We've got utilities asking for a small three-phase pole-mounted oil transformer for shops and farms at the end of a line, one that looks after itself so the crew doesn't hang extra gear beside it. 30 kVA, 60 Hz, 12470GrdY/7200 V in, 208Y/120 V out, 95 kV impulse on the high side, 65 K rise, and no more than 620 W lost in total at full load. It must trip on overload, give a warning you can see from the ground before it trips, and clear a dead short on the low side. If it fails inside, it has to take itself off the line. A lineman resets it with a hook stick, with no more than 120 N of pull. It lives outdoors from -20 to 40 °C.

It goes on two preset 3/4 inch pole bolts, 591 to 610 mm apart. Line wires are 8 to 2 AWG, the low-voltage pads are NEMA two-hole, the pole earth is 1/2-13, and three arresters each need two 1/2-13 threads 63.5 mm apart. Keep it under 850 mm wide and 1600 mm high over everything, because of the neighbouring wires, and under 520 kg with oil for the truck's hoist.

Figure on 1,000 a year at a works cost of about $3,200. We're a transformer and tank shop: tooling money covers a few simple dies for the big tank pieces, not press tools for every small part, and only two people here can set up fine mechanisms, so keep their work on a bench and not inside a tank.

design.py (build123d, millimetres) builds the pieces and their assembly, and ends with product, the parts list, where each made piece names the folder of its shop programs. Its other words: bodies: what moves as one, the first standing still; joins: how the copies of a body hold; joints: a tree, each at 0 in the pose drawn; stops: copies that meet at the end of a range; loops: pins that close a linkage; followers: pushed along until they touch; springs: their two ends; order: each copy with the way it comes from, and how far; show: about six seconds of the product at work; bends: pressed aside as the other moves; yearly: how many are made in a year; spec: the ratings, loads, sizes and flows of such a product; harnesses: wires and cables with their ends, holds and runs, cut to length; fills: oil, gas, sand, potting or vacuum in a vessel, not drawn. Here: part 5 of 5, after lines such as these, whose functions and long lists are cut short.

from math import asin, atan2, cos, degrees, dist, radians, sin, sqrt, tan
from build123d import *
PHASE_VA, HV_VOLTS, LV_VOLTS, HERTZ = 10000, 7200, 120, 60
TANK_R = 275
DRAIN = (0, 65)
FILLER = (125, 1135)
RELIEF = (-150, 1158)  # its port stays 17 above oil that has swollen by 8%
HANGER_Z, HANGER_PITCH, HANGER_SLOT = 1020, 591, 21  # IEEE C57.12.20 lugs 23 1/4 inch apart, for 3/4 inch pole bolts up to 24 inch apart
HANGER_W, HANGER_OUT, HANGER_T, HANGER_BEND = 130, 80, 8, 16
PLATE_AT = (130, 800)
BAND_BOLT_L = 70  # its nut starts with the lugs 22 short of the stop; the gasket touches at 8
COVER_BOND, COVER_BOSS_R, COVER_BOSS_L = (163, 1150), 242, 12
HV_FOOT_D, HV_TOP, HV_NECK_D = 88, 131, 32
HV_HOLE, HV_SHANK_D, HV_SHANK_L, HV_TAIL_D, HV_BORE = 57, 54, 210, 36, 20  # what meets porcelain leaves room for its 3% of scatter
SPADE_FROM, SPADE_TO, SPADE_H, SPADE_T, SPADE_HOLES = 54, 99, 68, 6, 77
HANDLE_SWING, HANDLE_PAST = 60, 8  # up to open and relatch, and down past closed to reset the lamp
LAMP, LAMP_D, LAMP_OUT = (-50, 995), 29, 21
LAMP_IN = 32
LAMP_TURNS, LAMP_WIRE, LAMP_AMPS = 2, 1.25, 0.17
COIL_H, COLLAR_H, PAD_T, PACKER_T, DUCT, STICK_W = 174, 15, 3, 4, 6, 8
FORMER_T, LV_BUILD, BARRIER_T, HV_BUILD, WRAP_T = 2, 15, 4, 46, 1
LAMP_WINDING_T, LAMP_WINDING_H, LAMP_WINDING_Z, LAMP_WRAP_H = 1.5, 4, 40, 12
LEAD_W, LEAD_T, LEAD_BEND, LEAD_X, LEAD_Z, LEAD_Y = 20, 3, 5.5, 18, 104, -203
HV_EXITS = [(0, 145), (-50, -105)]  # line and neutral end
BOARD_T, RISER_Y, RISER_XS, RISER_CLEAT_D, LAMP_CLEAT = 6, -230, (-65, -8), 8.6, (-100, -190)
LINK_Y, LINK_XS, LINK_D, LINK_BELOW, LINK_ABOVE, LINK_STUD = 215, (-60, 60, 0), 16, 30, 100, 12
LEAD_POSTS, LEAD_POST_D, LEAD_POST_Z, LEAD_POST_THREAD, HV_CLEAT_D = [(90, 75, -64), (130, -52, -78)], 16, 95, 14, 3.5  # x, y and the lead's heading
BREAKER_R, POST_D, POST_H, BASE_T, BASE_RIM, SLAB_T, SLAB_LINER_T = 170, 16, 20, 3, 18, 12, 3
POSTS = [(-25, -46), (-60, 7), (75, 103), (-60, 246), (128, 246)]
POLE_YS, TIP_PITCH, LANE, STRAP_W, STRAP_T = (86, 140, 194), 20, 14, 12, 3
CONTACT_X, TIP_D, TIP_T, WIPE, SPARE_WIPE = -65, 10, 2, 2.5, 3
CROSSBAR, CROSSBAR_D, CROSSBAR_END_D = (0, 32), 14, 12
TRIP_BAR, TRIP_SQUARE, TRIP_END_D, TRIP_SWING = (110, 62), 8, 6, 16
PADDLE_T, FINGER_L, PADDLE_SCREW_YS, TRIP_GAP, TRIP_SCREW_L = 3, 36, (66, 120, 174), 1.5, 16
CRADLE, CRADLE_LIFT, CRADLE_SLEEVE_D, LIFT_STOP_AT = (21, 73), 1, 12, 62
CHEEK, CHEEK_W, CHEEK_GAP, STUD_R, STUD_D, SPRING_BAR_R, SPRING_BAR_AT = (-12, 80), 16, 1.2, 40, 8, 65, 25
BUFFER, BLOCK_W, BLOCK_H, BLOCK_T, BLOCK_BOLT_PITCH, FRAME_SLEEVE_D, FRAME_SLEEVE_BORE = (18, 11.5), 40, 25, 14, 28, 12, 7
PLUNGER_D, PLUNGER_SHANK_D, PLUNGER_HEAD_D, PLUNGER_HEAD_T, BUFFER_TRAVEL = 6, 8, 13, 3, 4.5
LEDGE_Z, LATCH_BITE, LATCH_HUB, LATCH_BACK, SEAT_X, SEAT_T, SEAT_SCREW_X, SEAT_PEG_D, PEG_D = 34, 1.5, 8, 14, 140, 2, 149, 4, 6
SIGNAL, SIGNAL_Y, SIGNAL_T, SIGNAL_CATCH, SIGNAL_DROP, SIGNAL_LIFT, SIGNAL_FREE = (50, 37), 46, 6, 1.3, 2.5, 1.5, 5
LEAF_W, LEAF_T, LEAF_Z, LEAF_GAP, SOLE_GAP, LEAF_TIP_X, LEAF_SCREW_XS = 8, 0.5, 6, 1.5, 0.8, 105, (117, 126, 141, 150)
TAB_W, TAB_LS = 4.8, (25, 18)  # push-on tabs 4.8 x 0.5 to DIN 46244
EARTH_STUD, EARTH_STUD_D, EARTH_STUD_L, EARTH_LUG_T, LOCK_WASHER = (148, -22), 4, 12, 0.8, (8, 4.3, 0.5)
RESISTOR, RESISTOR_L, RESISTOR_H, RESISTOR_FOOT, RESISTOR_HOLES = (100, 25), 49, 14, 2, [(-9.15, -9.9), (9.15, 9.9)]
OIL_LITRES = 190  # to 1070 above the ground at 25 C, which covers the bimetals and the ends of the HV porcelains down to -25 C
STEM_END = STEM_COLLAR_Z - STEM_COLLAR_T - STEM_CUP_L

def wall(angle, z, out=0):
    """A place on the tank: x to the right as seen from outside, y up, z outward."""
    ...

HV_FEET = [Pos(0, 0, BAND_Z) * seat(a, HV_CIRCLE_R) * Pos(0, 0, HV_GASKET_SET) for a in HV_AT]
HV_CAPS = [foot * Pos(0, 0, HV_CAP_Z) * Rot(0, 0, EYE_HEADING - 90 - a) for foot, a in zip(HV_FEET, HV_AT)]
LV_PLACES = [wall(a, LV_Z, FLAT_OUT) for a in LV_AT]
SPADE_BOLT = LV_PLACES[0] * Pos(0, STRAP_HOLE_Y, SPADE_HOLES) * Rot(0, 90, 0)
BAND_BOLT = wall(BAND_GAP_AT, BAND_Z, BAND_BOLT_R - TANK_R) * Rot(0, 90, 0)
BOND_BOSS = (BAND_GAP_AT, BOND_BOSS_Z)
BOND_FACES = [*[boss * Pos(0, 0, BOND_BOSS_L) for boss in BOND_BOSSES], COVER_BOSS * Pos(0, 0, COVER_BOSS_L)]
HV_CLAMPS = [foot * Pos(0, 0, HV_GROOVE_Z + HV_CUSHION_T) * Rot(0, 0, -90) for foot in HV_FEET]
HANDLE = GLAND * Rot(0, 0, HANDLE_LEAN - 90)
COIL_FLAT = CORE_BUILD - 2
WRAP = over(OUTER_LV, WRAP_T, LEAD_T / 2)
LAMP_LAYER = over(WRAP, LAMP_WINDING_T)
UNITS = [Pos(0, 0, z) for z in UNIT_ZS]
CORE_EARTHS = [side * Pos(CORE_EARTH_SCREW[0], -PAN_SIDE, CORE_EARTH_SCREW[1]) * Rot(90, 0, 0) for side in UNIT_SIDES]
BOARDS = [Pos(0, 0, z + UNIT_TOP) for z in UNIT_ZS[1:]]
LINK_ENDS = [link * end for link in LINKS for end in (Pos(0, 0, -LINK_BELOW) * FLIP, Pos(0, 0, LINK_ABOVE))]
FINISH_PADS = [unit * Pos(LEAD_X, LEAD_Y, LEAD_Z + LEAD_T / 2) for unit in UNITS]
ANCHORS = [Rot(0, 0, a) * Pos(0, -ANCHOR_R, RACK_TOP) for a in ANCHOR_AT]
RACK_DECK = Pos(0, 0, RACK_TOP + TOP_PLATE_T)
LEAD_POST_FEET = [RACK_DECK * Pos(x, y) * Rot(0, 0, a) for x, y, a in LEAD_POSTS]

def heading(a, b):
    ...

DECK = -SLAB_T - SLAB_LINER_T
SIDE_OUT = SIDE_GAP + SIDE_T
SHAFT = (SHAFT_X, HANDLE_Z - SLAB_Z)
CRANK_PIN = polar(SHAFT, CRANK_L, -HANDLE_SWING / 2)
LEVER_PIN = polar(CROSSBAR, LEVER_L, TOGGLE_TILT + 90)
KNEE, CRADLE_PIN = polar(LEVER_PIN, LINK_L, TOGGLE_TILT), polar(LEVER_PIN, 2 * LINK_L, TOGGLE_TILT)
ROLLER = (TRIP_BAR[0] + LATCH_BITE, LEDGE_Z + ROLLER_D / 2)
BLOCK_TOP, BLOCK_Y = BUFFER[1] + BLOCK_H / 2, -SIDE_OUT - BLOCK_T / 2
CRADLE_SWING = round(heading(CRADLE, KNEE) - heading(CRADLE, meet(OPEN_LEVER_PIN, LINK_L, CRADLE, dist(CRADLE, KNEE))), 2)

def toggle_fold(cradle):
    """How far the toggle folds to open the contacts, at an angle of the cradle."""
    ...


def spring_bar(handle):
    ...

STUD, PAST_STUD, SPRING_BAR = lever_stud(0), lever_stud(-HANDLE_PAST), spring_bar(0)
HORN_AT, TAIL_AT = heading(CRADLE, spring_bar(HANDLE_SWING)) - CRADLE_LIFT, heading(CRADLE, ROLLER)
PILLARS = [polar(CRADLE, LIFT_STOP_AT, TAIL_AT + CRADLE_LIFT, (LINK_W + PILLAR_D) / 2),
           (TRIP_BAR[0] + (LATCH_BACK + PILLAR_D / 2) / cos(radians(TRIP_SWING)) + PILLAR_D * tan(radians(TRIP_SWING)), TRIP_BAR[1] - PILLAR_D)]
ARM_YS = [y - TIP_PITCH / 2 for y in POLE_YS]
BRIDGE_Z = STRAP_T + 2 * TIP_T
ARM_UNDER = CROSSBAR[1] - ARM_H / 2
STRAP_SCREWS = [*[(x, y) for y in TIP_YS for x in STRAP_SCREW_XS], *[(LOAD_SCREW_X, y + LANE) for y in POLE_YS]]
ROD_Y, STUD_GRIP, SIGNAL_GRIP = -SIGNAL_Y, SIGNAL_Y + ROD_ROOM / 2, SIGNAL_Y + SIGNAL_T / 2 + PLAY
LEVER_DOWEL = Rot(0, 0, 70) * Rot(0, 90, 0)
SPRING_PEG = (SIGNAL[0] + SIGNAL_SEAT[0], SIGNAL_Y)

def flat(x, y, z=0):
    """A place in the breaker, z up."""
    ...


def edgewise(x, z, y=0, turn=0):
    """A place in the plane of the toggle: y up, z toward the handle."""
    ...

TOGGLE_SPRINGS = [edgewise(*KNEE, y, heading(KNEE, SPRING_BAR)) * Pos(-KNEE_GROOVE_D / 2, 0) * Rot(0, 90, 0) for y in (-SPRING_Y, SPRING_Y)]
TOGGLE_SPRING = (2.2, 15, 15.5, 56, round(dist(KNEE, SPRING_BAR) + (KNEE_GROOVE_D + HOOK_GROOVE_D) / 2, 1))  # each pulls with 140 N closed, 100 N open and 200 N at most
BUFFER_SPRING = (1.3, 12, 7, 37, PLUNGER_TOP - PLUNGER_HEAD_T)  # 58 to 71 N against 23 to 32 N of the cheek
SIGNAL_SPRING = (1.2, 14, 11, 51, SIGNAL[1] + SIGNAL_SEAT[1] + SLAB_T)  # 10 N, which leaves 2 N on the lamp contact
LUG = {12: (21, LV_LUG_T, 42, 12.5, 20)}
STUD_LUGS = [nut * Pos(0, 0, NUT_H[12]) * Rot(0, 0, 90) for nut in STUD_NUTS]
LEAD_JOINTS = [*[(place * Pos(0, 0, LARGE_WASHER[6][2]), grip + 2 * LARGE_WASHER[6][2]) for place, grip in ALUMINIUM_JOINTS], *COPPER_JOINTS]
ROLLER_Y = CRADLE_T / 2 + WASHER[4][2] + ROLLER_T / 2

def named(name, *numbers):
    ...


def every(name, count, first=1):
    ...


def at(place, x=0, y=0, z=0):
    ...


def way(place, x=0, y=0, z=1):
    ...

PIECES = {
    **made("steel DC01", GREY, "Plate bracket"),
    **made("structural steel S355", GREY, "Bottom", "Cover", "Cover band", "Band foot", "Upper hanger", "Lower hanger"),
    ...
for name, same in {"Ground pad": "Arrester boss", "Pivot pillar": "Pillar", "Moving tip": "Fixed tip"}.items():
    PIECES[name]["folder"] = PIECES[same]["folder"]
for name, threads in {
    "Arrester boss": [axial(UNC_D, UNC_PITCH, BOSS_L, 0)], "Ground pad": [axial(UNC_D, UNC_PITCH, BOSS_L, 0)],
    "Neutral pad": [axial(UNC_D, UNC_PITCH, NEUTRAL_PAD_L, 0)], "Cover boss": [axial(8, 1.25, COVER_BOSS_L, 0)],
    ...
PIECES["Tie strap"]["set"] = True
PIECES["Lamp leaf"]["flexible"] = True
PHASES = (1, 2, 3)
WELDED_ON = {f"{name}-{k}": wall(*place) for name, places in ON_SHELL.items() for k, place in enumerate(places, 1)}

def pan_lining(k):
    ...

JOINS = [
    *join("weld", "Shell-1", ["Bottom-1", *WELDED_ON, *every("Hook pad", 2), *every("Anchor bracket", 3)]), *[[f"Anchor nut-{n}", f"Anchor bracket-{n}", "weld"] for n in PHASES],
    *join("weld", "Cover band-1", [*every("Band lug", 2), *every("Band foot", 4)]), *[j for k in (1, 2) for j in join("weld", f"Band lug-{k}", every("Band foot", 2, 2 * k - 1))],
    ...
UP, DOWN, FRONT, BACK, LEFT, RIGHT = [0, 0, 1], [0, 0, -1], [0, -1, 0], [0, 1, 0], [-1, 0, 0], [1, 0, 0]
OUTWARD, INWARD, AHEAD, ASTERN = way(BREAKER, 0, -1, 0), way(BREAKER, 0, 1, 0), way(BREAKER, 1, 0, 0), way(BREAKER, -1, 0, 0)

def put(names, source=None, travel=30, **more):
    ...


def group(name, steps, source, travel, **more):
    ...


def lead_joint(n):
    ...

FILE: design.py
def unit_steps(n):
    sticks, low, high, pads = every("Duct stick", 12, 12 * n - 11), 2 * n - 1, 2 * n, every("Yoke pad", 4, 4 * n - 3)

    def wound(*names):
        return [put(f"{name}-{n}", in_place="wound") for name in names]

    def nested(half, leads, source):
        return group(f"{half} LV half {n}", [put(f"{half} LV winding-{n}"), *[put(f"{name}-{n}", UP, 170) for name in leads], put(named(f"{half} edge strip", low, high), in_place="wound")], source, 220)

    steps = [put(f"Former-{n}"), put(sticks[:4], UP, 170), *nested("Inner", ["Start lead", "Series lead"], UP), put(sticks[4:8], DOWN, 170), *wound("Inner barrier"),
             put(f"End collar-{high}", DOWN, 170), *wound("HV winding"), put(f"End collar-{low}", DOWN), *wound("Outer barrier"), put(sticks[8:], DOWN, 170),
             *nested("Outer", ["Outer start lead", "Finish lead"], DOWN), *wound("Coil wrap"),
             *[put(name, in_place="wound") for name in ("Lamp winding-1", "Lamp wrap-1") if n == 3], put(named("Leg packer", low, high), DOWN, 170), put(pads[:2], DOWN), put(pads[2:], UP),
             *[put(f"Core loop-{k}", in_place="wound") for k in (low, high)],  # wound and annealed apart, then laced through the coil at its step-lap joint
             put(every("Leg liner", 3, 3 * n - 2), UP, 250),
             *[step for k, side in [(low, DOWN), (high, UP)] for step in group(f"pan {k}", [put(f"Core pan-{k}"), put(pan_lining(k), [0, 0, -side[2]], 40)], side, 40)],
             put(named("Core band", low, high), in_place="tied"), put(named("Tie strap", low, high), UP, 290),
             *[put(f"Core earth {name}-{k}", way(CORE_EARTHS[k - 1], z=side), travel) for k in (low, high) for name, side, travel in [("strip", 1, 40), ("washer", 1, 15), ("screw", 1, 15), ("nut", -1, 15)]]]
    if n > 1:
        steps += [put(("Lead board-1", "Link board-1")[n - 2], UP), put(every("Board washer", 4, 4 * n - 7), UP), put(every("Board bolt", 4, 4 * n - 7), UP), put(every("Board nut", 4, 4 * n - 7), DOWN, 50)]
    return [*group(f"unit {n}", steps, FRONT, 500), *[put(every(name, 4, 4 * n - 3), path=[[0, 0, 60], [0, -300, 0]]) for name in ("Pan washer", "Pan bolt")]]


def pole_steps(n):
    pair = (2 * n - 1, 2 * n)
    heater = [put(f"Inner strap-{n}"), put(f"Fixed tip-{2 * n}", UP), put(f"Bimetal-{n}", AHEAD), put(f"Bimetal rivet-{pair[0]}", ASTERN), put(f"Load strap-{n}", AHEAD),
              put(f"Bimetal rivet-{pair[1]}", ASTERN), put(f"Calibrating nut-{pair[0]}", AHEAD), put(f"Calibrating screw-{n}", AHEAD), put(f"Calibrating nut-{pair[1]}", ASTERN)]
    return [*group(f"line strap {n}", [put(f"Line strap-{n}"), put(f"Fixed tip-{2 * n - 1}", UP)], UP, 60), *group(f"bimetal {n}", heater, UP, 60)]


def arm_steps(n):
    steps = [put(f"Contact bridge-{n}"), put(named("Moving tip", 2 * n - 1, 2 * n), DOWN), put(f"Guide pin-{n}", UP), put(f"Contact spring-{n}", UP, 40), put(f"Contact arm-{n}", UP),
             put(f"Guide clip-{n}", OUTWARD, 12)]
    return [*group(f"arm {n}", steps, INWARD, 180), put(f"Cross pin-{n}", UP)]


def hv_steps(n):
    up, down, aside = way(HV_FEET[n - 1]), way(HV_FEET[n - 1], z=-1), way(HV_CLAMPS[n - 1], -1, 0, 0)
    return [put(f"Gasket stop-{n}", up), put(f"HV gasket-{n}", up), put(f"HV porcelain-{n}", up, 230), *group(f"clamp {n}", [put(f"HV clamp-{n}"), put(f"Clamp cushion-{n}", down)], aside, 70),
            *[s for k in range(3 * n - 2, 3 * n + 1) for s in group(f"jack {k}", [put(f"Jack screw-{k}"), put(f"Jack nut-{k}", up)], down, 30)]]


def stem_steps(n):
    """The stem goes into the open tank with its lead and its cushion."""
    return group(f"stem {n}", [put(f"HV stem-{n}"), put(f"Stem cushion-{n}", way(HV_CAPS[n - 1]), 40)], UP, 30)


# While the cover comes down, the stems hang on their rods under the porcelains' tails
STEMS_LOWERED = {f"{name}-{n}": [360 * v for v in way(cap, z=-1)] for n, cap in zip(PHASES, HV_CAPS) for name in ("HV stem", "Stem cushion")}


def terminal_steps(n):
    """With the cover down, the stem is drawn up and made fast."""
    cap = HV_CAPS[n - 1]
    terminal = [put(f"HV cap-{n}"), put(f"Eyebolt-{n}", way(cap, -1, 0, 0), 40), *[put(f"Eyebolt {name}-{n}", way(cap, 1, 0, 0)) for name in ("washer", "nut")]]
    return [*[put(f"{name}-{n}", way(cap)) for name in ("Stem washer", "Stem nut", "Cap gasket")], *group(f"HV terminal {n}", terminal, way(cap), 30)]


def lv_steps(n):
    out, inside = way(LV_PLACES[n - 1]), way(LV_PLACES[n - 1], z=-1)
    return [*group(f"LV bushing {n}", [put(f"LV porcelain-{n}"), put([f"Rim cushion-{n}", f"LV gasket-{n}"], inside)], out, 120), *[put(f"{name}-{n}", out, 135) for name in ("Mouth stop", "Mouth seal", "LV terminal")],
            *[put(f"{name}-{n}", inside, travel) for name, travel in [("LV cushion", 89), ("LV cone", 86), ("Cone cushion", 39), ("Stud washer", 38)]],
            *[put(name, inside, 36) for name in every("Stud spring washer", 2, 2 * n - 1)],
            *[put(f"{name}-{n}", inside, travel) for name, travel in [("Stud nut", 35), ("Stud lug", 25), ("Stud lead washer", 25), ("Stud lead nut", 25)]]]


CRADLE_STEPS = [put("Cradle-1"), put("Roller washer-1", INWARD), put(["Latch roller-1", "Roller inner ring-1"], INWARD), put("Roller pin-1", INWARD), put("Roller nut-1", OUTWARD)]
TOGGLE_STEPS = [*CRADLE_STEPS, put("Toggle link-3", INWARD), put("Toggle link-1", INWARD), put(["Knee roller-1", "Drive lever-1"], OUTWARD), put("Toggle link-4", OUTWARD), put("Toggle link-2", OUTWARD),
                put(["Long pin-1", "Short pin-1", "Knee pin-1"], OUTWARD), put(every("Pin clip", 4), UP, 10)]
LEVER_STEPS = [put("Spring bar-1"), *[put(f"Lever {name}-{k}", side) for k, side in [(1, OUTWARD), (2, INWARD)] for name in ("cheek", "stud")]]
MECHANISM_STEPS = [
    put("Side plate-1"), put("Signal stud-1", INWARD), put("Signal nut-1", OUTWARD), put("Signal lever-1", INWARD), put("Pin clip-9", UP, 10),
    put(["Pivot pillar-1", *every("Pillar", len(PILLARS))], OUTWARD), put("Cradle sleeve-1", OUTWARD, 60),
    *group("crossbar", [put("Crossbar-1"), *[s for n in PHASES for s in arm_steps(n)]], INWARD, 70),
    *group("trip bar", [put("Trip bar-1"), put("Trip paddle-1", AHEAD), *[put(every(name, len(PADDLE_SCREW_YS)), AHEAD) for name in ("Paddle washer", "Paddle screw")]], INWARD, 70),
    put("Trip latch-1", OUTWARD, 45), put("Latch pin-1", UP),
    *group("toggle", TOGGLE_STEPS, OUTWARD, 70), put("Cross pin-4", way(edgewise(*CROSSBAR) * LEVER_DOWEL, z=-1)), put(["Cradle sleeve-2", *every("Frame sleeve", 2)], OUTWARD),
    put("Outer side plate-1", OUTWARD), put("End plate-1", INWARD),
    *group("buffer", [put("Buffer block-1"), put("Buffer spring-1", UP), put("Buffer plunger-1", UP, 60), put("Plunger clip-1", ASTERN)], OUTWARD, 30),
    put(every("Block bolt", 2), OUTWARD, 85), put(every("Block nut", 2), INWARD),
    *group("spring lever", LEVER_STEPS, UP, 80), put("Short pin-2", OUTWARD), put("Short pin-3", INWARD), put(named("Pin clip", 5, 6), UP, 10), put(every("Toggle spring", 2), UP),
    *group("rod", [put("Operating rod-1"), put("Crank-1", UP), put("Long pin-2", OUTWARD), put("Pin clip-7", UP, 10)], OUTWARD, 30), put("Pin clip-8", UP, 10),
]
BREAKER_STEPS = [
    put("Breaker base-1"), put("Slab liner-1", UP), put("Spring peg-1", UP), put("Earth stud-1", DOWN), put("Earth lock washer-1", UP), put("Earth nut-1", UP),
    put(["Contact slab-1", "Terminal slab-1"], UP), put(every("Slab screw", 4), UP), put(every("Base nut", 4), DOWN),
    *[s for n in PHASES for s in pole_steps(n)], *[put(every(name, len(STRAP_SCREWS)), UP, 13) for name in ("Strap washer", "Strap screw")], put([*every("Pole barrier", 2), *every("Strap rib", 3)], UP),
    put("Lamp contact-1", UP), put(every("Leaf screw", 2), UP), put("Lamp leaf-1", UP), put(every("Leaf screw", 2, 3), UP),
    put("Signal spring-1", UP), *group("mechanism", MECHANISM_STEPS, UP, 110), put(every("Foot screw", 6), UP, 15), put("Latch spring-1", AHEAD),
    *group("spring seat", [put("Spring seat-1"), put("Seat peg-1", ASTERN)], AHEAD, 30), put("Foot screw-7", UP), put(every("Base nut", 7, 5), DOWN),
    put("Breaker guard-1", UP), put(every("Guard screw", 2), OUTWARD), put(every("Guard screw", 2, 3), INWARD), put("Lamp resistor-1", OUTWARD), put(every("Resistor screw", 2), OUTWARD),
]
RACK_STEPS = [
    put("Top plate-1"), put([*every("Post", len(POSTS)), *every("Rack eye", 2)], UP), put(every("Upright", 4), DOWN),
    *[s for k in range(1, 7) for s in group(f"channel {k}", [put(f"Cross channel-{k}"), put(every("Rack nut", 2, 2 * k - 1), DOWN)], FRONT, 160)],
    *[put(f"Foot {name}-{k}", side) for k, side in [(1, FRONT), (2, BACK)] for name in ("bar", "eye")],
    put(every("Lead post", 2), UP), put(every("Lead post washer", 2), DOWN), put(every("Lead post bolt", 2), DOWN), *[s for n in PHASES for s in unit_steps(n)], put("Neutral bar-1", UP, 700),
    put(every("Fuse link", 3), UP, 50), put(every("Link locknut", 3), DOWN, 40), *[put(named(name, *ends), side) for name in ("Link washer", "Link nut") for ends, side in [((1, 3, 5), DOWN), ((2, 4, 6), UP)]],
    *group("breaker", BREAKER_STEPS, UP, 40), *[put(every(name, len(POSTS)), UP, 200) for name in ("Base washer", "Base bolt")], *[s for n in range(len(LEAD_JOINTS)) for s in lead_joint(n + 1)],
]
# Not listed: the tank is coated after its last weld, the active part is oven-dried before it goes in, and the oil is filled under vacuum before the cover
ORDER = [
    put("Shell-1"), *group("floor", [put("Bottom-1"), put(every("Floor pin", 2), UP)], DOWN, 80),
    *[put(name, way(place)) for name, place in WELDED_ON.items()], put(["Upper hanger-1", "Lower hanger-1"], BACK), put("Hook pad-1", RIGHT), put("Hook pad-2", LEFT),
    *[s for n in PHASES for s in group(f"anchor {n}", [put(f"Anchor bracket-{n}"), put(f"Anchor nut-{n}", DOWN)], way(ANCHORS[n - 1], 0, 1, 0), 60)],
    put("Nameplate-1", way(wall(*PLATE_AT))), put(every("Plate rivet", 4), way(wall(*PLATE_AT))), put("Drain plug-1", way(wall(*DRAIN))),
    put(every("Anchor shim", 3), UP), put(every("Anchor shim", 3, 4), UP), *group("active part", RACK_STEPS, UP, 1200), put(every("Anchor washer", 3), UP), put(every("Anchor bolt", 3), UP),
    *[s for n in range(1, 5) for s in lv_steps(n)],
    *group("gland", [put("Gland-1"), put("Gland gasket-1", INWARD)], OUTWARD, 30), put("Wall lock washer-1", INWARD, 22), put("Gland nut-1", INWARD, 21),
    *group("handle shaft", [put("Handle shaft-1"), put("Shaft seal-1", INWARD, 110), put("Handle-1", OUTWARD), put("Shaft washer-1", OUTWARD), put("Shaft screw-1", OUTWARD)], OUTWARD, 120),
    put("Shaft clip-1", way(HANDLE, -1, 0, 0), 20), put("Shaft washer-2", INWARD), put("Shaft screw-2", INWARD),
    *group("lamp", [put("Signal lamp-1"), put("Lamp gasket-1", way(wall(*LAMP), z=-1), 40)], way(wall(*LAMP)), 40),
    put("Wall lock washer-2", way(wall(*LAMP), z=-1), 31), put("Lamp nut-1", way(wall(*LAMP), z=-1), 30),
    *[s for n in PHASES for s in stem_steps(n)], put("Relief valve-1", way(wall(*RELIEF))), put("Cover gasket-1", UP),
    *group("cover", [put("Cover-1"), put("Cover boss-1", UP), *[s for n in PHASES for s in hv_steps(n)]], UP, 220, aside=STEMS_LOWERED), *[s for n in PHASES for s in terminal_steps(n)],
    {"group": "band", "steps": [put("Cover band-1"), put(every("Band lug", 2), way(wall(*BOND_BOSS))), put(every("Band foot", 4), way(wall(*BOND_BOSS)))]},
    put("@band", in_place="opened"), put("Band stop-1", way(wall(*BOND_BOSS))),
    put("Bonding strap-1", way(BAND_BOLT), 40), put("Cover strap-1", way(wall(*COVER_BOND)), 80), *[put(f"Bond {name}-{k}", way(boss)) for k, boss in enumerate(BOND_FACES, 1) for name in ("washer", "bolt")],
    put("Band bolt-1", way(BAND_BOLT), BAND_BOLT_L + 5), put("Band nut-1", way(BAND_BOLT, z=-1), 40),
    put("Filler plug-1", way(wall(*FILLER))),
    put("Neutral strap-1", way(LV_PLACES[0]), 60), *[put(name, way(LV_PLACES[0]), 20) for name in ("Ground washer-1", "Neutral spring washer-1", "Ground bolt-1")],
    put("Spade bolt-1", way(SPADE_BOLT, z=-1), 45), *[put(name, way(SPADE_BOLT), 35) for name in ("Spade washer-1", "Neutral spring washer-2", "Spade nut-1")],
]


def hinge(name, on, moves, point, axis=OUTWARD, y=0, **more):
    return {"name": name, "type": "hinge", "on": on, "moves": moves, "at": at(edgewise(*point, y)), "axis": axis, **more}


def ring(copy, size, place, out):
    return {"on": copy, "by": f"ring M{size}", "at": at(place), "out": out, "row": way(place), "fitted_in_place": True}


def lugged(copy, lug, size, place):
    reach, barrel = LUG[size][2:4]
    return {"on": copy, "drawn": lug, "by": f"ring M{size}", "at": at(place, reach, 0, barrel / 2), "out": way(place, 1, 0, 0)}


def tail(copy, point, out):
    return {"on": copy, "by": "lead", "at": point, "out": out}


def flag(copy, screw_xs, tab):
    return {"on": copy, "by": f"flag {TAB_W}", "at": at(flat(sum(screw_xs) / 2, SIGNAL_Y - tab + 3, LEAF_T / 2)), "out": AHEAD, "fitted_in_place": True}


def lead(name, wire, first, via, last, after, holds=None, **more):
    """One wire from end to end; via has its lengths, the points that it is led by, and its holds."""
    return {"name": name, "after": after, "ends": {"a": first, "b": last}, "holds": holds or {}, "runs": [{"via": ["a", *via, "b"], **more}], "wires": [[wire[0], "a.1", "b.1", *wire[1:]]]}


def cleat(k, x, y):
    return {"by": ("Lead board-1", "Link board-1")[k], "at": at(BOARDS[k], x, y, BOARD_T / 2), "along": UP}


# Supply: three overhead lines, 7200 V to earth, 1.39 A, on the eyebolts.
#   Each phase: cap, stem, bushing lead, fuse link, coil lead, HV winding, neutral lead, neutral bar.
# Output: 120 V to the neutral, 83.3 A.
#   Each phase: neutral bar, start lead, inner LV winding, series lead, outer start lead, outer LV winding, finish lead, riser, line strap, tips and bridge, inner strap, bimetal, load strap, load cable, spade.
# Neutral: bar, neutral cable, left spade, neutral strap, tank. It is never switched.
# Lamp: 6.7 V, 0.17 A from the lamp winding through lamp contact and lamp leaf. Its return is earthed on the breaker's frame, and goes back through the resistor,
#   which holds a short or an earth fault to 1.4 A.
LV_AMPS, HV_AMPS = round(PHASE_VA / LV_VOLTS, 1), round(PHASE_VA / HV_VOLTS, 2)
# All leads are PTFE-covered, which bears hot oil, the bimetals' 140 C and the drying oven
LV_CABLE, NEUTRAL_CABLE, HV_CABLE, LAMP_CABLE = "35 mm2 yellow PTFE", "35 mm2 white PTFE", "2.5 mm2 brown PTFE", "0.75 mm2 white PTFE"
# Each lug goes on before its washer and nut; the leads are listed after them
RACK_DONE, TANK_DONE = f"Lead nut-{len(LEAD_JOINTS)}", "Lamp nut-1"
BAR_FACES, LINE_FACES, LOAD_FACES = ([place for place, grip in LEAD_JOINTS[a:b]] for a, b in [(0, 4), (7, 10), (10, 13)])
RISERS = [
    ([-0.8, -0.6, 0], [338, at(UNITS[0], -35, RISER_Y - 2, 125), at(UNITS[0], RISER_XS[0] + 5, RISER_Y, 200), "low", 282, "high", 92], {"low": cleat(0, RISER_XS[0], RISER_Y), "high": cleat(1, RISER_XS[0], RISER_Y)}),
    ([0.96, -0.28, 0], [323, at(UNITS[1], 60, RISER_Y + 15, 144), at(UNITS[1], 20, RISER_Y, 270), "high", 100], {"high": cleat(1, RISER_XS[1], RISER_Y)}),
    ([0.6, -0.8, 0], [148, at(UNITS[2], 54, RISER_Y - 8, 147)], {}),
]
COIL_LEADS = [
    ([374, at(UNITS[0], *HV_EXITS[0], 100), at(UNITS[0], -10, 165, 125), at(UNITS[0], LINK_XS[0] + 15, LINK_Y - 5, 165), "low", 256], {"low": cleat(0, LINK_XS[0], LINK_Y)}, RIGHT),
    ([130, at(UNITS[1], *HV_EXITS[0], 92), at(UNITS[1], 12, 160, 106), at(UNITS[1], LINK_XS[1] - 10, LINK_Y - 10, 104), "low", 256], {"low": cleat(0, LINK_XS[1], LINK_Y)}, LEFT),
    ([85, at(UNITS[2], *HV_EXITS[0], 102)], {}, FRONT),
]
LEAD_POST_HOLDS = {f"post {k}": {"by": f"Lead post-{k}", "at": at(foot, z=LEAD_POST_Z), "along": way(foot, 1, 0, 0)} for k, foot in enumerate(LEAD_POST_FEET, 1)}
# Each bushing lead has 40 or more of slack, in a bow under its porcelain's tail that keeps 40 from earthed steel
BUSHING_LEADS = [([497, at(RACK_DECK, -115, 190, 90), at(RACK_DECK, -155, 130, 110)], {}, [-0.866, -0.5, 0]), ([456, at(RACK_DECK, 105, 190, 90), at(RACK_DECK, 125, 150, 110)], {}, [0.866, -0.5, 0]),
                 ([156, "post 1", 133, "post 2", 434, at(RACK_DECK, 140, -88, 95), at(RACK_DECK, 155, -118, 115)], LEAD_POST_HOLDS, [0.5, -0.866, 0])]
LAMP_TAIL = UNITS[2] * Pos(-COIL_FLAT, WRAP[0] - COIL_FLAT - WRAP[1] - LEAD_T / 2, LAMP_WINDING_Z) * Rot(0, 0, -25) * Rot(90, 0, 0)
HARNESSES = [
    *[lead(f"LV riser {n}", (f"X{n} coil", LV_CABLE, LV_AMPS), ring(f"Finish lead-{n}", 6, pad, out), via, ring(f"Line strap-{n}", 6, face, AHEAD), RACK_DONE, holds, dressed=True)
      for n, pad, face, (out, via, holds) in zip(PHASES, FINISH_PADS, LINE_FACES, RISERS)],
    *[lead(f"Load cable {n}", (f"X{n}", LV_CABLE, LV_AMPS), ring(f"Load strap-{n}", 6, face, UP), [length], lugged(f"LV terminal-{n + 1}", f"Stud lug-{n + 1}", 12, STUD_LUGS[n]), TANK_DONE)
      for n, face, length in zip(PHASES, LOAD_FACES, (114, 122, 119))],
    lead("Neutral cable", ("H0-X0", NEUTRAL_CABLE, LV_AMPS), ring("Neutral bar-1", 6, BAR_FACES[3], [-0.28, 0, 0.96]), [210, [-40, -208, 940], [-90, -190, 1000]],
         lugged("LV terminal-1", "Stud lug-1", 12, STUD_LUGS[0]), TANK_DONE),
    *[lead(f"HV neutral lead {n}", ("H0-X0", HV_CABLE, HV_AMPS), tail(f"HV winding-{n}", at(unit, *HV_EXITS[1], COIL_H / 2 - COLLAR_H), UP), [95, at(unit, *HV_EXITS[1], 98), "tie", 100, at(unit, -55, LEAD_Y, 90)],
           ring("Neutral bar-1", 6, face, LEFT), RACK_DONE, {"tie": {"tie": f"Start lead-{n}", "at": at(unit, -LEAD_X - LEAD_W / 2 - 1.5, -160, LEAD_Z), "along": FRONT}})
      for n, unit, face in zip(PHASES, UNITS, BAR_FACES)],
    *[lead(f"HV coil lead {n}", (f"H{n} coil", HV_CABLE, HV_AMPS), tail(f"HV winding-{n}", at(unit, *HV_EXITS[0], COIL_H / 2 - COLLAR_H), UP), via,
           ring(f"Fuse link-{n}", 6, LINK_ENDS[2 * n - 2], out), RACK_DONE, holds, cover="brown sleeve", dressed=True) for n, unit, (via, holds, out) in zip(PHASES, UNITS, COIL_LEADS)],
    *[lead(f"HV bushing lead {n}", (f"H{n}", HV_CABLE, HV_AMPS), ring(f"Fuse link-{n}", 6, LINK_ENDS[2 * n - 1], out), [*via, at(foot, z=-HV_SHANK_L - 15), at(foot)],
           {**tail(f"HV stem-{n}", at(foot, z=HV_TOP + STEM_END), way(foot, z=-1)), "by": "solder", "after": f"HV stem-{n}"}, TANK_DONE, holds, cover="brown sleeve", dressed=True)
      for n, foot, (via, holds, out) in zip(PHASES, HV_FEET, BUSHING_LEADS)],
    {"name": "Lamp", "after": TANK_DONE,
     "ends": {"coil": {**tail("Lamp winding-1", at(LAMP_TAIL, z=LAMP_LAYER[0] + LAMP_WINDING_T + WRAP_T - COIL_FLAT), way(LAMP_TAIL)), "row": UP},
              "lamp": {**tail("Signal lamp-1", at(wall(*LAMP), z=-LAMP_IN), way(wall(*LAMP), z=-1)), "by": "screw", "row": UP},
              "leaf1": flag("Lamp contact-1", LEAF_SCREW_XS[:2], TAB_LS[0]), "leaf2": flag("Lamp leaf-1", LEAF_SCREW_XS[2:], TAB_LS[1]),
              "earth": ring("Earth stud-1", EARTH_STUD_D, flat(*EARTH_STUD, DECK), AHEAD),
              **{tag: {**tail("Lamp resistor-1", at(edgewise(*RESISTOR, -SIDE_OUT), side * (RESISTOR_L / 2 - 2), 0, RESISTOR_H / 2 + 1), OUTWARD), "by": "solder", "after": RACK_DONE} for tag, side in [("tag1", 1), ("tag2", -1)]}},
     "holds": {"cleat": cleat(1, *LAMP_CLEAT), "fork": {"at": at(flat(190, 5, -25)), "along": UP}, "branch": {"at": at(flat(140, -48, 35)), "along": ASTERN}},
     "runs": [["coil", 110, "cleat", 43, "fork"], {"via": ["fork", 115, at(flat(175, -25, 25)), "branch"], "cover": "white sleeve"}, ["branch", 75, at(flat(112, -40, 55)), "lamp"],
              ["branch", 26, "tag1"], ["branch", 75, "tag2"], ["fork", 80, "leaf1"], ["fork", 60, "leaf2"], ["fork", 47, "earth"]],
     "wires": [[*wire, LAMP_CABLE, LAMP_AMPS] for wire in [("Lamp feed", "coil.1", "leaf1.1"), ("Lamp switched", "leaf2.1", "lamp.1"), ("Lamp return", "lamp.2", "earth.1"),
                                                            ("Lamp return", "earth.1", "tag1.1"), ("Lamp winding end", "tag2.1", "coil.2")]]},
]

WARNING = 3  # degrees of the trip bar at which the lamp is lit and the cradle still latched
WEIGHT = 4600
OVERHANG_PULL = round(WEIGHT * (TANK_R + HANGER_OUT) / HANGER_PITCH, -2)
RACK_WEIGHT = 2200


def resetting(handle):
    cradle = round(HORN_AT - heading(CRADLE, spring_bar(handle)), 2)
    return {"handle": handle, "cradle": cradle, "toggle": toggle_fold(cradle)}


product = {
    "name": "Three-phase pole-mounted oil distribution transformer, 30 kVA",
    "yearly": 1000,
    "pieces": PIECES,
    "bodies": {
        "tank": ["Shell-1"],
        "handle": ["Handle-1", "Handle shaft-1", "Shaft seal-1", "Shaft clip-1", *every("Shaft washer", 2), *every("Shaft screw", 2), "Crank-1", "Long pin-2", "Pin clip-7"],
        "rod": ["Operating rod-1"],
        "spring lever": [*every("Lever cheek", 2), *every("Lever stud", 2), "Spring bar-1", "Pin clip-8"],
        "cradle": ["Cradle-1", "Roller inner ring-1", "Roller pin-1", "Roller washer-1", "Roller nut-1"],
        "roller": ["Latch roller-1"],
        "cradle links": [*named("Toggle link", 3, 4), "Short pin-1", "Pin clip-4"],
        "lever links": [*named("Toggle link", 1, 2), "Knee pin-1", "Knee roller-1", *named("Pin clip", 2, 3)],
        "crossbar": ["Crossbar-1", "Drive lever-1", "Long pin-1", "Pin clip-1", *every("Contact arm", 3), *every("Cross pin", 4), *every("Contact spring", 3)],
        "trip bar": ["Trip bar-1", "Trip latch-1", "Latch pin-1", "Trip paddle-1", *every("Paddle washer", len(PADDLE_SCREW_YS)), *every("Paddle screw", len(PADDLE_SCREW_YS))],
        **{f"bridge {n}": [f"Contact bridge-{n}", f"Guide pin-{n}", f"Guide clip-{n}", *named("Moving tip", 2 * n - 1, 2 * n)] for n in PHASES},
        "signal lever": ["Signal lever-1"],
        "plunger": ["Buffer plunger-1", "Plunger clip-1"],
    },
    "joins": JOINS,
    "joints": [
        # The toggle springs hold the handle at both ends: closed on the plunger, open on the cradle's horn.
        # The cradle needn't move first: the handle's last degree lifts it over its latch
        hinge("handle", "tank", "handle", SHAFT, y=BREAKER_R - TANK_R, range=[-HANDLE_PAST, HANDLE_SWING], after={"cradle": -CRADLE_LIFT, "toggle": 0}, holds_by=["Lever cheek-1", "Buffer plunger-1"]),
        hinge("trip", "tank", "trip bar", TRIP_BAR, range=[0, TRIP_SWING]),
        # Latched, the cradle's roller lies on the trip latch; tripped, the straight toggle holds it, pulling the drive lever onto its stop
        hinge("cradle", "tank", "cradle", CRADLE, INWARD, range=[-CRADLE_LIFT, CRADLE_SWING], after={"trip": TRIP_SWING, "toggle": 0}, holds_by=["Latch roller-1", "Trip latch-1"]),
        hinge("toggle", "cradle", "cradle links", CRADLE_PIN, INWARD, range=[0, toggle_fold(-CRADLE_LIFT)], after={"cradle": -CRADLE_LIFT}),
        # In use the stud lifts the signal lever by SIGNAL_LIFT; the rest of that way is free room
        hinge("signal", "tank", "signal lever", SIGNAL, INWARD, SIGNAL_Y, range=[-SIGNAL_FREE, SIGNAL_DROP]),
        {"name": "buffer", "type": "slide", "on": "tank", "moves": "plunger", "at": at(edgewise(*BUFFER, BLOCK_Y)), "axis": UP, "range": [-BUFFER_TRAVEL, 0]},
        hinge("rod", "handle", "rod", CRANK_PIN, y=ROD_Y),
        hinge("spring lever", "rod", "spring lever", STUD, y=ROD_Y),
        hinge("roller", "cradle", "roller", ROLLER, y=ROLLER_Y),
        hinge("contacts", "tank", "crossbar", CROSSBAR, INWARD),
        hinge("knee", "cradle links", "lever links", KNEE),
        *[{"name": f"wipe {n}", "type": "slide", "on": "crossbar", "moves": f"bridge {n}", "at": at(flat(CONTACT_X, y, CROSSBAR[1])), "axis": DOWN, "range": [-SPARE_WIPE, WIPE]} for n, y in zip(PHASES, ARM_YS)],
    ],
    "loops": [{"between": ["lever links", "crossbar"], "at": at(edgewise(*LEVER_PIN)), "axis": OUTWARD}, {"between": ["tank", "spring lever"], "at": at(edgewise(*CHEEK)), "axis": OUTWARD}],
    "followers": [*[{"joint": f"wipe {n}", "between": [f"Moving tip-{2 * n}", f"Fixed tip-{2 * n}"], "toward": 1} for n in PHASES],
                  {"joint": "signal", "between": ["Signal lever-1", "Trip paddle-1", "Lever stud-2"], "toward": 1}, {"joint": "buffer", "between": ["Buffer plunger-1", "Lever cheek-1"], "toward": 1}],
    "stops": [
        {"joint": "handle", "at": -HANDLE_PAST, "between": ["Spring bar-1", "Outer side plate-1"]}, {"joint": "handle", "at": HANDLE_SWING, "between": ["Spring bar-1", "Cradle-1"]},
        {"joint": "trip", "at": 0, "between": ["Trip latch-1", "Pillar-2"]}, {"joint": "trip", "at": TRIP_SWING, "between": ["Trip latch-1", "Pillar-2"]},
        {"joint": "cradle", "at": -CRADLE_LIFT, "between": ["Cradle-1", "Pillar-1"]}, {"joint": "cradle", "at": CRADLE_SWING, "between": ["Drive lever-1", "Frame sleeve-2"]},
        {"joint": "toggle", "at": 0, "between": ["Knee roller-1", "Cradle-1"]}, {"joint": "toggle", "at": toggle_fold(-CRADLE_LIFT), "between": ["Drive lever-1", "Frame sleeve-2"]},
        {"joint": "buffer", "at": -BUFFER_TRAVEL, "between": ["Buffer plunger-1", "Buffer block-1"]}, {"joint": "buffer", "at": 0, "between": ["Plunger clip-1", "Buffer block-1"]},
    ],
    "springs": [
        *[{"copy": f"Toggle spring-{k}", "from": ["lever links", at(place)], "to": ["spring lever", at(place, z=TOGGLE_SPRING[-1])]} for k, place in enumerate(TOGGLE_SPRINGS, 1)],
        {"copy": "Latch spring-1", "from": ["trip bar", at(flat(TRIP_BAR[0] + LATCH_BACK, ROLLER_Y, LEDGE_Z))], "to": ["tank", at(flat(SEAT_X, ROLLER_Y, LEDGE_Z))]},
        {"copy": "Signal spring-1", "from": ["tank", at(flat(*SPRING_PEG, -SLAB_T))], "to": ["signal lever", at(flat(*SPRING_PEG, SIGNAL_SPRING[-1] - SLAB_T))]},
        {"copy": "Buffer spring-1", "from": ["tank", at(flat(BUFFER[0], BLOCK_Y, BLOCK_TOP))], "to": ["plunger", at(flat(BUFFER[0], BLOCK_Y, BLOCK_TOP + BUFFER_SPRING[-1]))]},
        *[{"copy": f"Contact spring-{n}", "from": [f"bridge {n}", at(flat(CONTACT_X, y, BRIDGE_Z + STRAP_T))], "to": ["crossbar", at(flat(CONTACT_X, y, ARM_UNDER))]} for n, y in zip(PHASES, ARM_YS)],
    ],
    "bends": [["Lamp leaf-1", "Signal lever-1"]],
    "harnesses": HARNESSES,
    "order": ORDER,
    # An overload lights the lamp and trips the breaker, and the handle rises to show it. The handle relatches it, snaps it shut, and past closed puts the lamp out
    "show": [{"move": {"trip": WARNING}, "seconds": 0.3}, {"light": True, "seconds": 0.6}, {"move": {"trip": TRIP_SWING}, "seconds": 0.3}, {"move": {"cradle": CRADLE_SWING, "toggle": 0}, "seconds": 0.2},
             {"move": {"handle": 35}, "seconds": 0.6}, *[{"move": resetting(angle), "seconds": 0.2} for angle in range(36, HANDLE_SWING + 1, 4)], {"move": {"trip": WARNING}, "seconds": 0.2},
             {"move": {"handle": 57, "cradle": 0, "toggle": toggle_fold(0)}, "seconds": 0.2}, {"move": {"handle": 15}, "seconds": 0.9}, {"move": {"toggle": 0, "cradle": 0}, "seconds": 0.2},
             {"move": {"handle": -HANDLE_PAST}, "seconds": 0.5}, {"light": False, "seconds": 0.3}, {"move": {"trip": 0}, "seconds": 0.2}, {"move": {"handle": 0}, "seconds": 0.3}],
    "fills": [{"in": "Shell-1", "of": "mineral oil", "litres": OIL_LITRES}],
    "spec": {
        "volts": 12470, "bil_kv": 95,  # HV side
        "amps": LV_AMPS, "ka": 4,  # LV side
        "hz": HERTZ, "cooling": "ONAN", "watts_lost": 550,  # cores 120, windings 365 at 85 C, breaker and leads 65
        "grams": 465000,
        "size": [750, None, 1415],
        "mates": [*[[f"LV terminal-{n}", "NEMA pad 2", at(place, -SPADE_T / 2, 0, SPADE_HOLES), way(place, -1, 0, 0)] for n, place in enumerate(LV_PLACES, 1)],
                  ["Plug boss-1", "1/2 NPT"], ["Relief boss-1", "1/4 NPT"], ["Ground pad-1", "1/2-13 UNC"], ["Arrester boss-1", "1/2-13 UNC"],
                  ["Upper hanger-1", "pole bolt 3/4"], ["Lower hanger-1", "pole bolt 3/4"], ["Eyebolt-1", "line wire 8 to 2 AWG"]],
        "loads": [{"in": "Shell-1", "bar": 0.7}, *[{"on": hook, "newtons": WEIGHT / 2, "way": UP} for hook in every("Lifting hook", 2)], {"joint": "handle", "newtons": 100},
                  *[{"on": "Upper hanger-1", "newtons": force, "way": towards, "at": at(wall(180, HANGER_Z), 0, HANGER_SLOT / 2, HANGER_OUT - HANGER_T / 2)} for force, towards in [(WEIGHT, UP), (OVERHANG_PULL, BACK)]],
                  *[{"on": eye, "newtons": RACK_WEIGHT / 2, "way": UP} for eye in every("Rack eye", 2)]],
    },
}
